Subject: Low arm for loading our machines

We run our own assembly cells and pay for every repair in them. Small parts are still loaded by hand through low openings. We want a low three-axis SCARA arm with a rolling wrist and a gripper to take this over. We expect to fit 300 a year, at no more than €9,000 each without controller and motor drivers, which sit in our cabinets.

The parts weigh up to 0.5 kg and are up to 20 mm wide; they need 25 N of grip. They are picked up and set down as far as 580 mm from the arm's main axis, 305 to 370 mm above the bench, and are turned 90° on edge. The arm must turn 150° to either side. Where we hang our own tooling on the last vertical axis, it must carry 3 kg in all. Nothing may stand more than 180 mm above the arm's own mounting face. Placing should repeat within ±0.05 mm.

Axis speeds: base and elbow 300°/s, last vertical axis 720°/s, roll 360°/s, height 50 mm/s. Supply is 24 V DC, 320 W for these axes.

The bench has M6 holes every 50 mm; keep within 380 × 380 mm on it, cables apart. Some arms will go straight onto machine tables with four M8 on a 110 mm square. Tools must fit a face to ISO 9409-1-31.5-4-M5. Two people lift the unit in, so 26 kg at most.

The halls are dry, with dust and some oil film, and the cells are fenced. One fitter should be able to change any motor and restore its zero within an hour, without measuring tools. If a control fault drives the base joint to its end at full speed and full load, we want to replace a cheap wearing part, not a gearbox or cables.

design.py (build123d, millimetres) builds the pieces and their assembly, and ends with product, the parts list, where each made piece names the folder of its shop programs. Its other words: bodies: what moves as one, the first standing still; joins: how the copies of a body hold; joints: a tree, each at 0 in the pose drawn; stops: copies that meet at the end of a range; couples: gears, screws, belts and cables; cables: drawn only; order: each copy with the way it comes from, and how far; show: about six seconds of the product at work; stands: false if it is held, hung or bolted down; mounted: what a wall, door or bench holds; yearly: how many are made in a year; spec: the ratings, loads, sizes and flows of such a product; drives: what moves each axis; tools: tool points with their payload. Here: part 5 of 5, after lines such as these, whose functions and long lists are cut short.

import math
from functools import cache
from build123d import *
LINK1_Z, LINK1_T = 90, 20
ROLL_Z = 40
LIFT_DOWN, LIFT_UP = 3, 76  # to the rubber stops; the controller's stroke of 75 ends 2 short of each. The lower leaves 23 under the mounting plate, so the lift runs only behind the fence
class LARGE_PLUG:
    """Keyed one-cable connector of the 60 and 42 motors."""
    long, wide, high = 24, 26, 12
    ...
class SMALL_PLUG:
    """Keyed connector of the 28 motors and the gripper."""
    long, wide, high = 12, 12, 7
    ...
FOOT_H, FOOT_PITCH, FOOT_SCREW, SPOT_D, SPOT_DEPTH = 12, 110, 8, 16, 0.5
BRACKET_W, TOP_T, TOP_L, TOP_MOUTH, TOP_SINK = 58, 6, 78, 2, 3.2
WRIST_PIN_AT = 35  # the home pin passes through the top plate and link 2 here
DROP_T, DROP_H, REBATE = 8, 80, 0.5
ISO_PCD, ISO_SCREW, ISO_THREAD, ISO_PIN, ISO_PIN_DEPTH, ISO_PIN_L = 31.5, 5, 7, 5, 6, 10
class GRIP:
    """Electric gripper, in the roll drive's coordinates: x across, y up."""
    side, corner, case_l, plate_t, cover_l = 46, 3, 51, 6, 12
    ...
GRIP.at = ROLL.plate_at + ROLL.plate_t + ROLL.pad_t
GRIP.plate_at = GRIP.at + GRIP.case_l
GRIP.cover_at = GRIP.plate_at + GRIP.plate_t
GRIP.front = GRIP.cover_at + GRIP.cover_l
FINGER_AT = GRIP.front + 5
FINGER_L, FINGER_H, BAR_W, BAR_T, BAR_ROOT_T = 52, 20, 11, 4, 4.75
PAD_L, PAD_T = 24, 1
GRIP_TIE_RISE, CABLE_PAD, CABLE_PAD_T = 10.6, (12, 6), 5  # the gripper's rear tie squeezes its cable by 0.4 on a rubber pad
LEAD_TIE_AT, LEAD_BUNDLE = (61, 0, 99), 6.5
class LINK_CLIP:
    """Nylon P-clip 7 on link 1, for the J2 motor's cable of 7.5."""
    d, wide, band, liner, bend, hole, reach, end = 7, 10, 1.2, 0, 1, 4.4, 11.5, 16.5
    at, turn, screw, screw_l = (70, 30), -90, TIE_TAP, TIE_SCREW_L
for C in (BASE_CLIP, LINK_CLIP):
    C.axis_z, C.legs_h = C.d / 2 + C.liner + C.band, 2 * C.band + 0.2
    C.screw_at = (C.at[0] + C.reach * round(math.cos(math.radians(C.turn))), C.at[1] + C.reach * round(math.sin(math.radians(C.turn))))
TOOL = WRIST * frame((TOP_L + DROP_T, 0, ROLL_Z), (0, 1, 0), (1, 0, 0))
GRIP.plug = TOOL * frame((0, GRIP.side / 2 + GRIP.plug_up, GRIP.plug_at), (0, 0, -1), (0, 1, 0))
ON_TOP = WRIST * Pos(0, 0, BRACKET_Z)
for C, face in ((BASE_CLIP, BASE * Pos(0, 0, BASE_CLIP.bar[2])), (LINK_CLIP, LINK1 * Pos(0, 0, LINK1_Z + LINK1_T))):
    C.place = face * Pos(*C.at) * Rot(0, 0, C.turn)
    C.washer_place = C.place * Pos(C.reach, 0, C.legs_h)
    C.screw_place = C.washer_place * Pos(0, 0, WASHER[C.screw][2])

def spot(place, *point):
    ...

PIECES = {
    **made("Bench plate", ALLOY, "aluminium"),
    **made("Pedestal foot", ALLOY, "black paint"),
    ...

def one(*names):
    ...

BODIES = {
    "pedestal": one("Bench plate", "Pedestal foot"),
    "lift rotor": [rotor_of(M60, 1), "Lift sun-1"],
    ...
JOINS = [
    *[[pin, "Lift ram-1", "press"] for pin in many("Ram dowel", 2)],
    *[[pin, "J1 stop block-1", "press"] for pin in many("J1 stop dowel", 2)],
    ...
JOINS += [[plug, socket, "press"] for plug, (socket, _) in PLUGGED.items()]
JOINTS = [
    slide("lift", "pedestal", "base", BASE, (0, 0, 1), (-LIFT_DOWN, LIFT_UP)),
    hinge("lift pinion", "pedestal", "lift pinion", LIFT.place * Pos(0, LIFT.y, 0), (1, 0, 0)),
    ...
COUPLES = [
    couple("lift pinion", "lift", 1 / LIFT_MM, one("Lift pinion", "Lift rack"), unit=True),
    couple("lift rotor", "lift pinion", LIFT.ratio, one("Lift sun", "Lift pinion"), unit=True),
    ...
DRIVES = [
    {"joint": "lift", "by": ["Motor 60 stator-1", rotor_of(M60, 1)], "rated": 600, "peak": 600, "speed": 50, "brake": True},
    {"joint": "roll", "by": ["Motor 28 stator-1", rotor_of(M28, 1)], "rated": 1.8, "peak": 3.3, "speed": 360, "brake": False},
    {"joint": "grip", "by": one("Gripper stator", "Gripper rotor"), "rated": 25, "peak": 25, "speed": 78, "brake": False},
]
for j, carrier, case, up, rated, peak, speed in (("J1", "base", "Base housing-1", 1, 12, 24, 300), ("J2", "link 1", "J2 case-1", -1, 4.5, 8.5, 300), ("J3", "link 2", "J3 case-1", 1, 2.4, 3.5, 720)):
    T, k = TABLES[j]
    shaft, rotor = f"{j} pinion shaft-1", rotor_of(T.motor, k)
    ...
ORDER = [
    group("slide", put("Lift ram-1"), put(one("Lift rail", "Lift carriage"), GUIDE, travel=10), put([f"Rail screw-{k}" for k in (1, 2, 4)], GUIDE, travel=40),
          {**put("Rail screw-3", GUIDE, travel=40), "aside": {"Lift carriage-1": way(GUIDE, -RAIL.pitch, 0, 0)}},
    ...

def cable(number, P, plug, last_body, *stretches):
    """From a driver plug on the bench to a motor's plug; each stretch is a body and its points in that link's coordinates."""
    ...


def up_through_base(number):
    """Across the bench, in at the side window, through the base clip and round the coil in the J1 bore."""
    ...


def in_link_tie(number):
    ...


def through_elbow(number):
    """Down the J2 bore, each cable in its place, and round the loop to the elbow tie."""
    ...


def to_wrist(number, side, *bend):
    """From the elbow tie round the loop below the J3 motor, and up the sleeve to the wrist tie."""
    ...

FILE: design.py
# Supply, all from the cabinet: an arm rail of 24 V DC, 170 W (6.8 A at most, fuse 8 A), and a rail for roll and lift of 24 V DC, 150 W (5.25 A at most, fuse 8 A).
# The two-channel stop button makes a stop of category 1: the drivers brake the axes and the lift's brake closes, and 0.5 s later the safety relay opens both rails.
# The drivers' logic, the encoders and the gripper's driver stay on a third rail, 24 V, 2 A, so the gripper keeps its part.
# Each motor's cable carries its four phase wires, the encoder's six wires and a screen that earths the motor's frame.
# Arm rail: J1, driver 3.6 A, cable 5 (7.5 mm, 4 A); J2, driver 1.8 A, cable 4 (7.5 mm, 4 A); J3, driver 1.4 A, cable 1 (6 mm, 2 A).
# Second rail: roll, driver 1.4 A, cable 3 (6 mm, 2 A); lift, driver 3.6 A, cable 7 (7.5 mm, 4 A). Third rail: gripper, driver 0.5 A, cable 2 (6 mm, 2 A).
# The lift's driver has a brake output, 0.25 A, cable 6 (6 mm, 2 A); the brake also closes when the rail drops. No other axis has a brake, and none has a home switch.
CABLES = [
    cable(0, SMALL_PLUG, "Small plug-1", "link 2", *up_through_base(0),
          ("link 1", (-8, 10, 88), (-4, -2, 105), (9, -3, 122), (30, 0, 128), (61, 16, 129), (102, 45, 127), in_link_tie(0), (166, 36, 126), (192, 31, 127), (220, 10, 121)),
          *through_elbow(0), ("link 2", (60, -20, 50))),
    cable(1, SMALL_PLUG, "Small plug-3", "hand", *up_through_base(1),
          ("link 1", (-12, 15, 81), (-6, 14, 105), (17, 23, 118), (33, 32, 125), (75, 40, 122), (102, 54, 124), in_link_tie(1), (165, 43, 120), (190, 41, 121), (222, 25, 116)),
          *through_elbow(1), *to_wrist(1, 1, (-1, 3, 84), (11, 3, 100)),
          ("wrist", (34, 6, 111), (47, 2, 135), (55, 2, 148), (72, 3, 157), (94, 3, 151), (113, 4, 128), (118, 3, 100)),
          ("hand", (129, 3, 80), (TOP_L + DROP_T + GRIP.holes[0], 0, ROLL_Z + GRIP.side / 2 + CABLE_PAD_T + SMALL_PLUG.cable / 2 - 0.2))),
    cable(2, SMALL_PLUG, "Small plug-2", "wrist", *up_through_base(2),
          ("link 1", (1, 22, 85), (5, 17, 104), (21, 17, 115), (43, 28, 115), (71, 45, 114), (104, 46, 113), in_link_tie(2), (166, 35, 117), (189, 31, 119), (219, 9, 108)),
          *through_elbow(2), *to_wrist(2, -1, (0, -3, 84), (11, -3, 100)),
          ("wrist", (37, -6, 111), (52, -4, 111), LEAD_TIE_AT, (61, -2, 88), (65, -17, 70), (70, -26, 53), (73, -26, 30), (69, -25, 19), (55, -22, 11), (41, -19, 16))),
    cable(3, LARGE_PLUG, "Large plug-3", "link 1", *up_through_base(3),
          ("link 1", (-18, 18, 84), (-20, 4, 96), (-2, -10, 112), (22, -3, 117), (37, 14, 117), (60, 29, 115), (*LINK_CLIP.at, LINK1_Z + LINK1_T + LINK_CLIP.axis_z))),
    cable(4, LARGE_PLUG, "Large plug-2", "base", ("pedestal", (62, -372, -243), (80, -310, -160)),
          ("base", (92, -215, -108), (95, -146, -96), (95, -98, -82), (95, -72, -58), (95, -56, -25), (97, -48, 6), (112, -41, 28))),
    cable(5, SMALL_PLUG, "Small plug-4", "pedestal", ("pedestal", (98, -300, -255), (98, -180, -240), (98, -90, -224), (98, -18, -183), (97, 9, -135))),
    cable(6, LARGE_PLUG, "Large plug-1", "pedestal", ("pedestal", (114, -300, -255), (114, -180, -238), (112, -90, -222), (110, -20, -185), (110, 11, -135), (117, 15, -110))),
]

product = {
    "name": "Three-axis low-profile SCARA arm with roll wrist and gripper",
    "yearly": 300,
    "pieces": PIECES,
    "bodies": BODIES,
    "joins": JOINS,
    "joints": JOINTS,
    "couples": COUPLES,
    "stops": [
        {"joint": "lift", "at": -LIFT_DOWN, "between": ["Stop bar-1", "Stop pad-1"]},
        {"joint": "lift", "at": LIFT_UP, "between": ["Stop bar-1", "Stop pad-2"]},
        {"joint": "grip", "at": -GRIP.close, "between": one("Gripper jaw", "Gripper cover")},
        {"joint": "grip", "at": GRIP.open, "between": one("Gripper jaw", "Gripper cover")},
    ],
    "drives": DRIVES,
    "tools": [{"on": "Finger pad-1", "at": spot(TOOL, 0, 0, FINGER_AT + FINGER_L - PAD_L / 2), "payload_kg": 0.5},  # the gripper's part, between the pads
              {"on": "Top plate-1", "at": spot(ON_TOP), "payload_kg": 3}],  # the arm's own rating at J3, which includes bracket, roll drive and gripper
    "cables": CABLES,
    "order": ORDER,
    "show": [
        {"move": {"J1": 50, "J2": -85, "J3": 35, "lift": 25, "grip": GRIP.open}, "seconds": 1.1},  # reach for a part
        {"move": {"grip": -2}, "seconds": 0.4},
        {"move": {"lift": 50}, "seconds": 0.8},
        {"move": {"J1": 130, "J2": -175, "J3": 110, "roll": 90}, "seconds": 1.4},  # carry it across and stand it on edge
        {"move": {"lift": 25}, "seconds": 0.8},
        {"move": {"grip": GRIP.open}, "seconds": 0.4},
        {"move": {"J1": 0, "J2": 0, "J3": 0, "roll": 0, "lift": 0, "grip": 0}, "seconds": 1.5},
    ],
    "stands": False,  # it is bolted to the bench, and works behind the cell's fence
    "mounted": ["Bench plate-1"],
    "spec": {"grams": 7600 + 1300 + 14000, "volts": 24, "watts": 170 + 150, "mates": [["Output flange-1", f"PCD {ISO_PCD}"], ["Base housing-1", f"holes {FOOT_PITCH}"]],
             "loads": [{"on": "Top plate-1", "newtons": 30, "way": [0, 0, -1], "at": spot(ON_TOP, WRIST_PIN_AT, 10, TOP_T)},
                       *[{"joint": d["joint"], "newtons" if d["joint"] in ("lift", "grip") else "newton_metres": d["peak"]} for d in DRIVES]]},
}
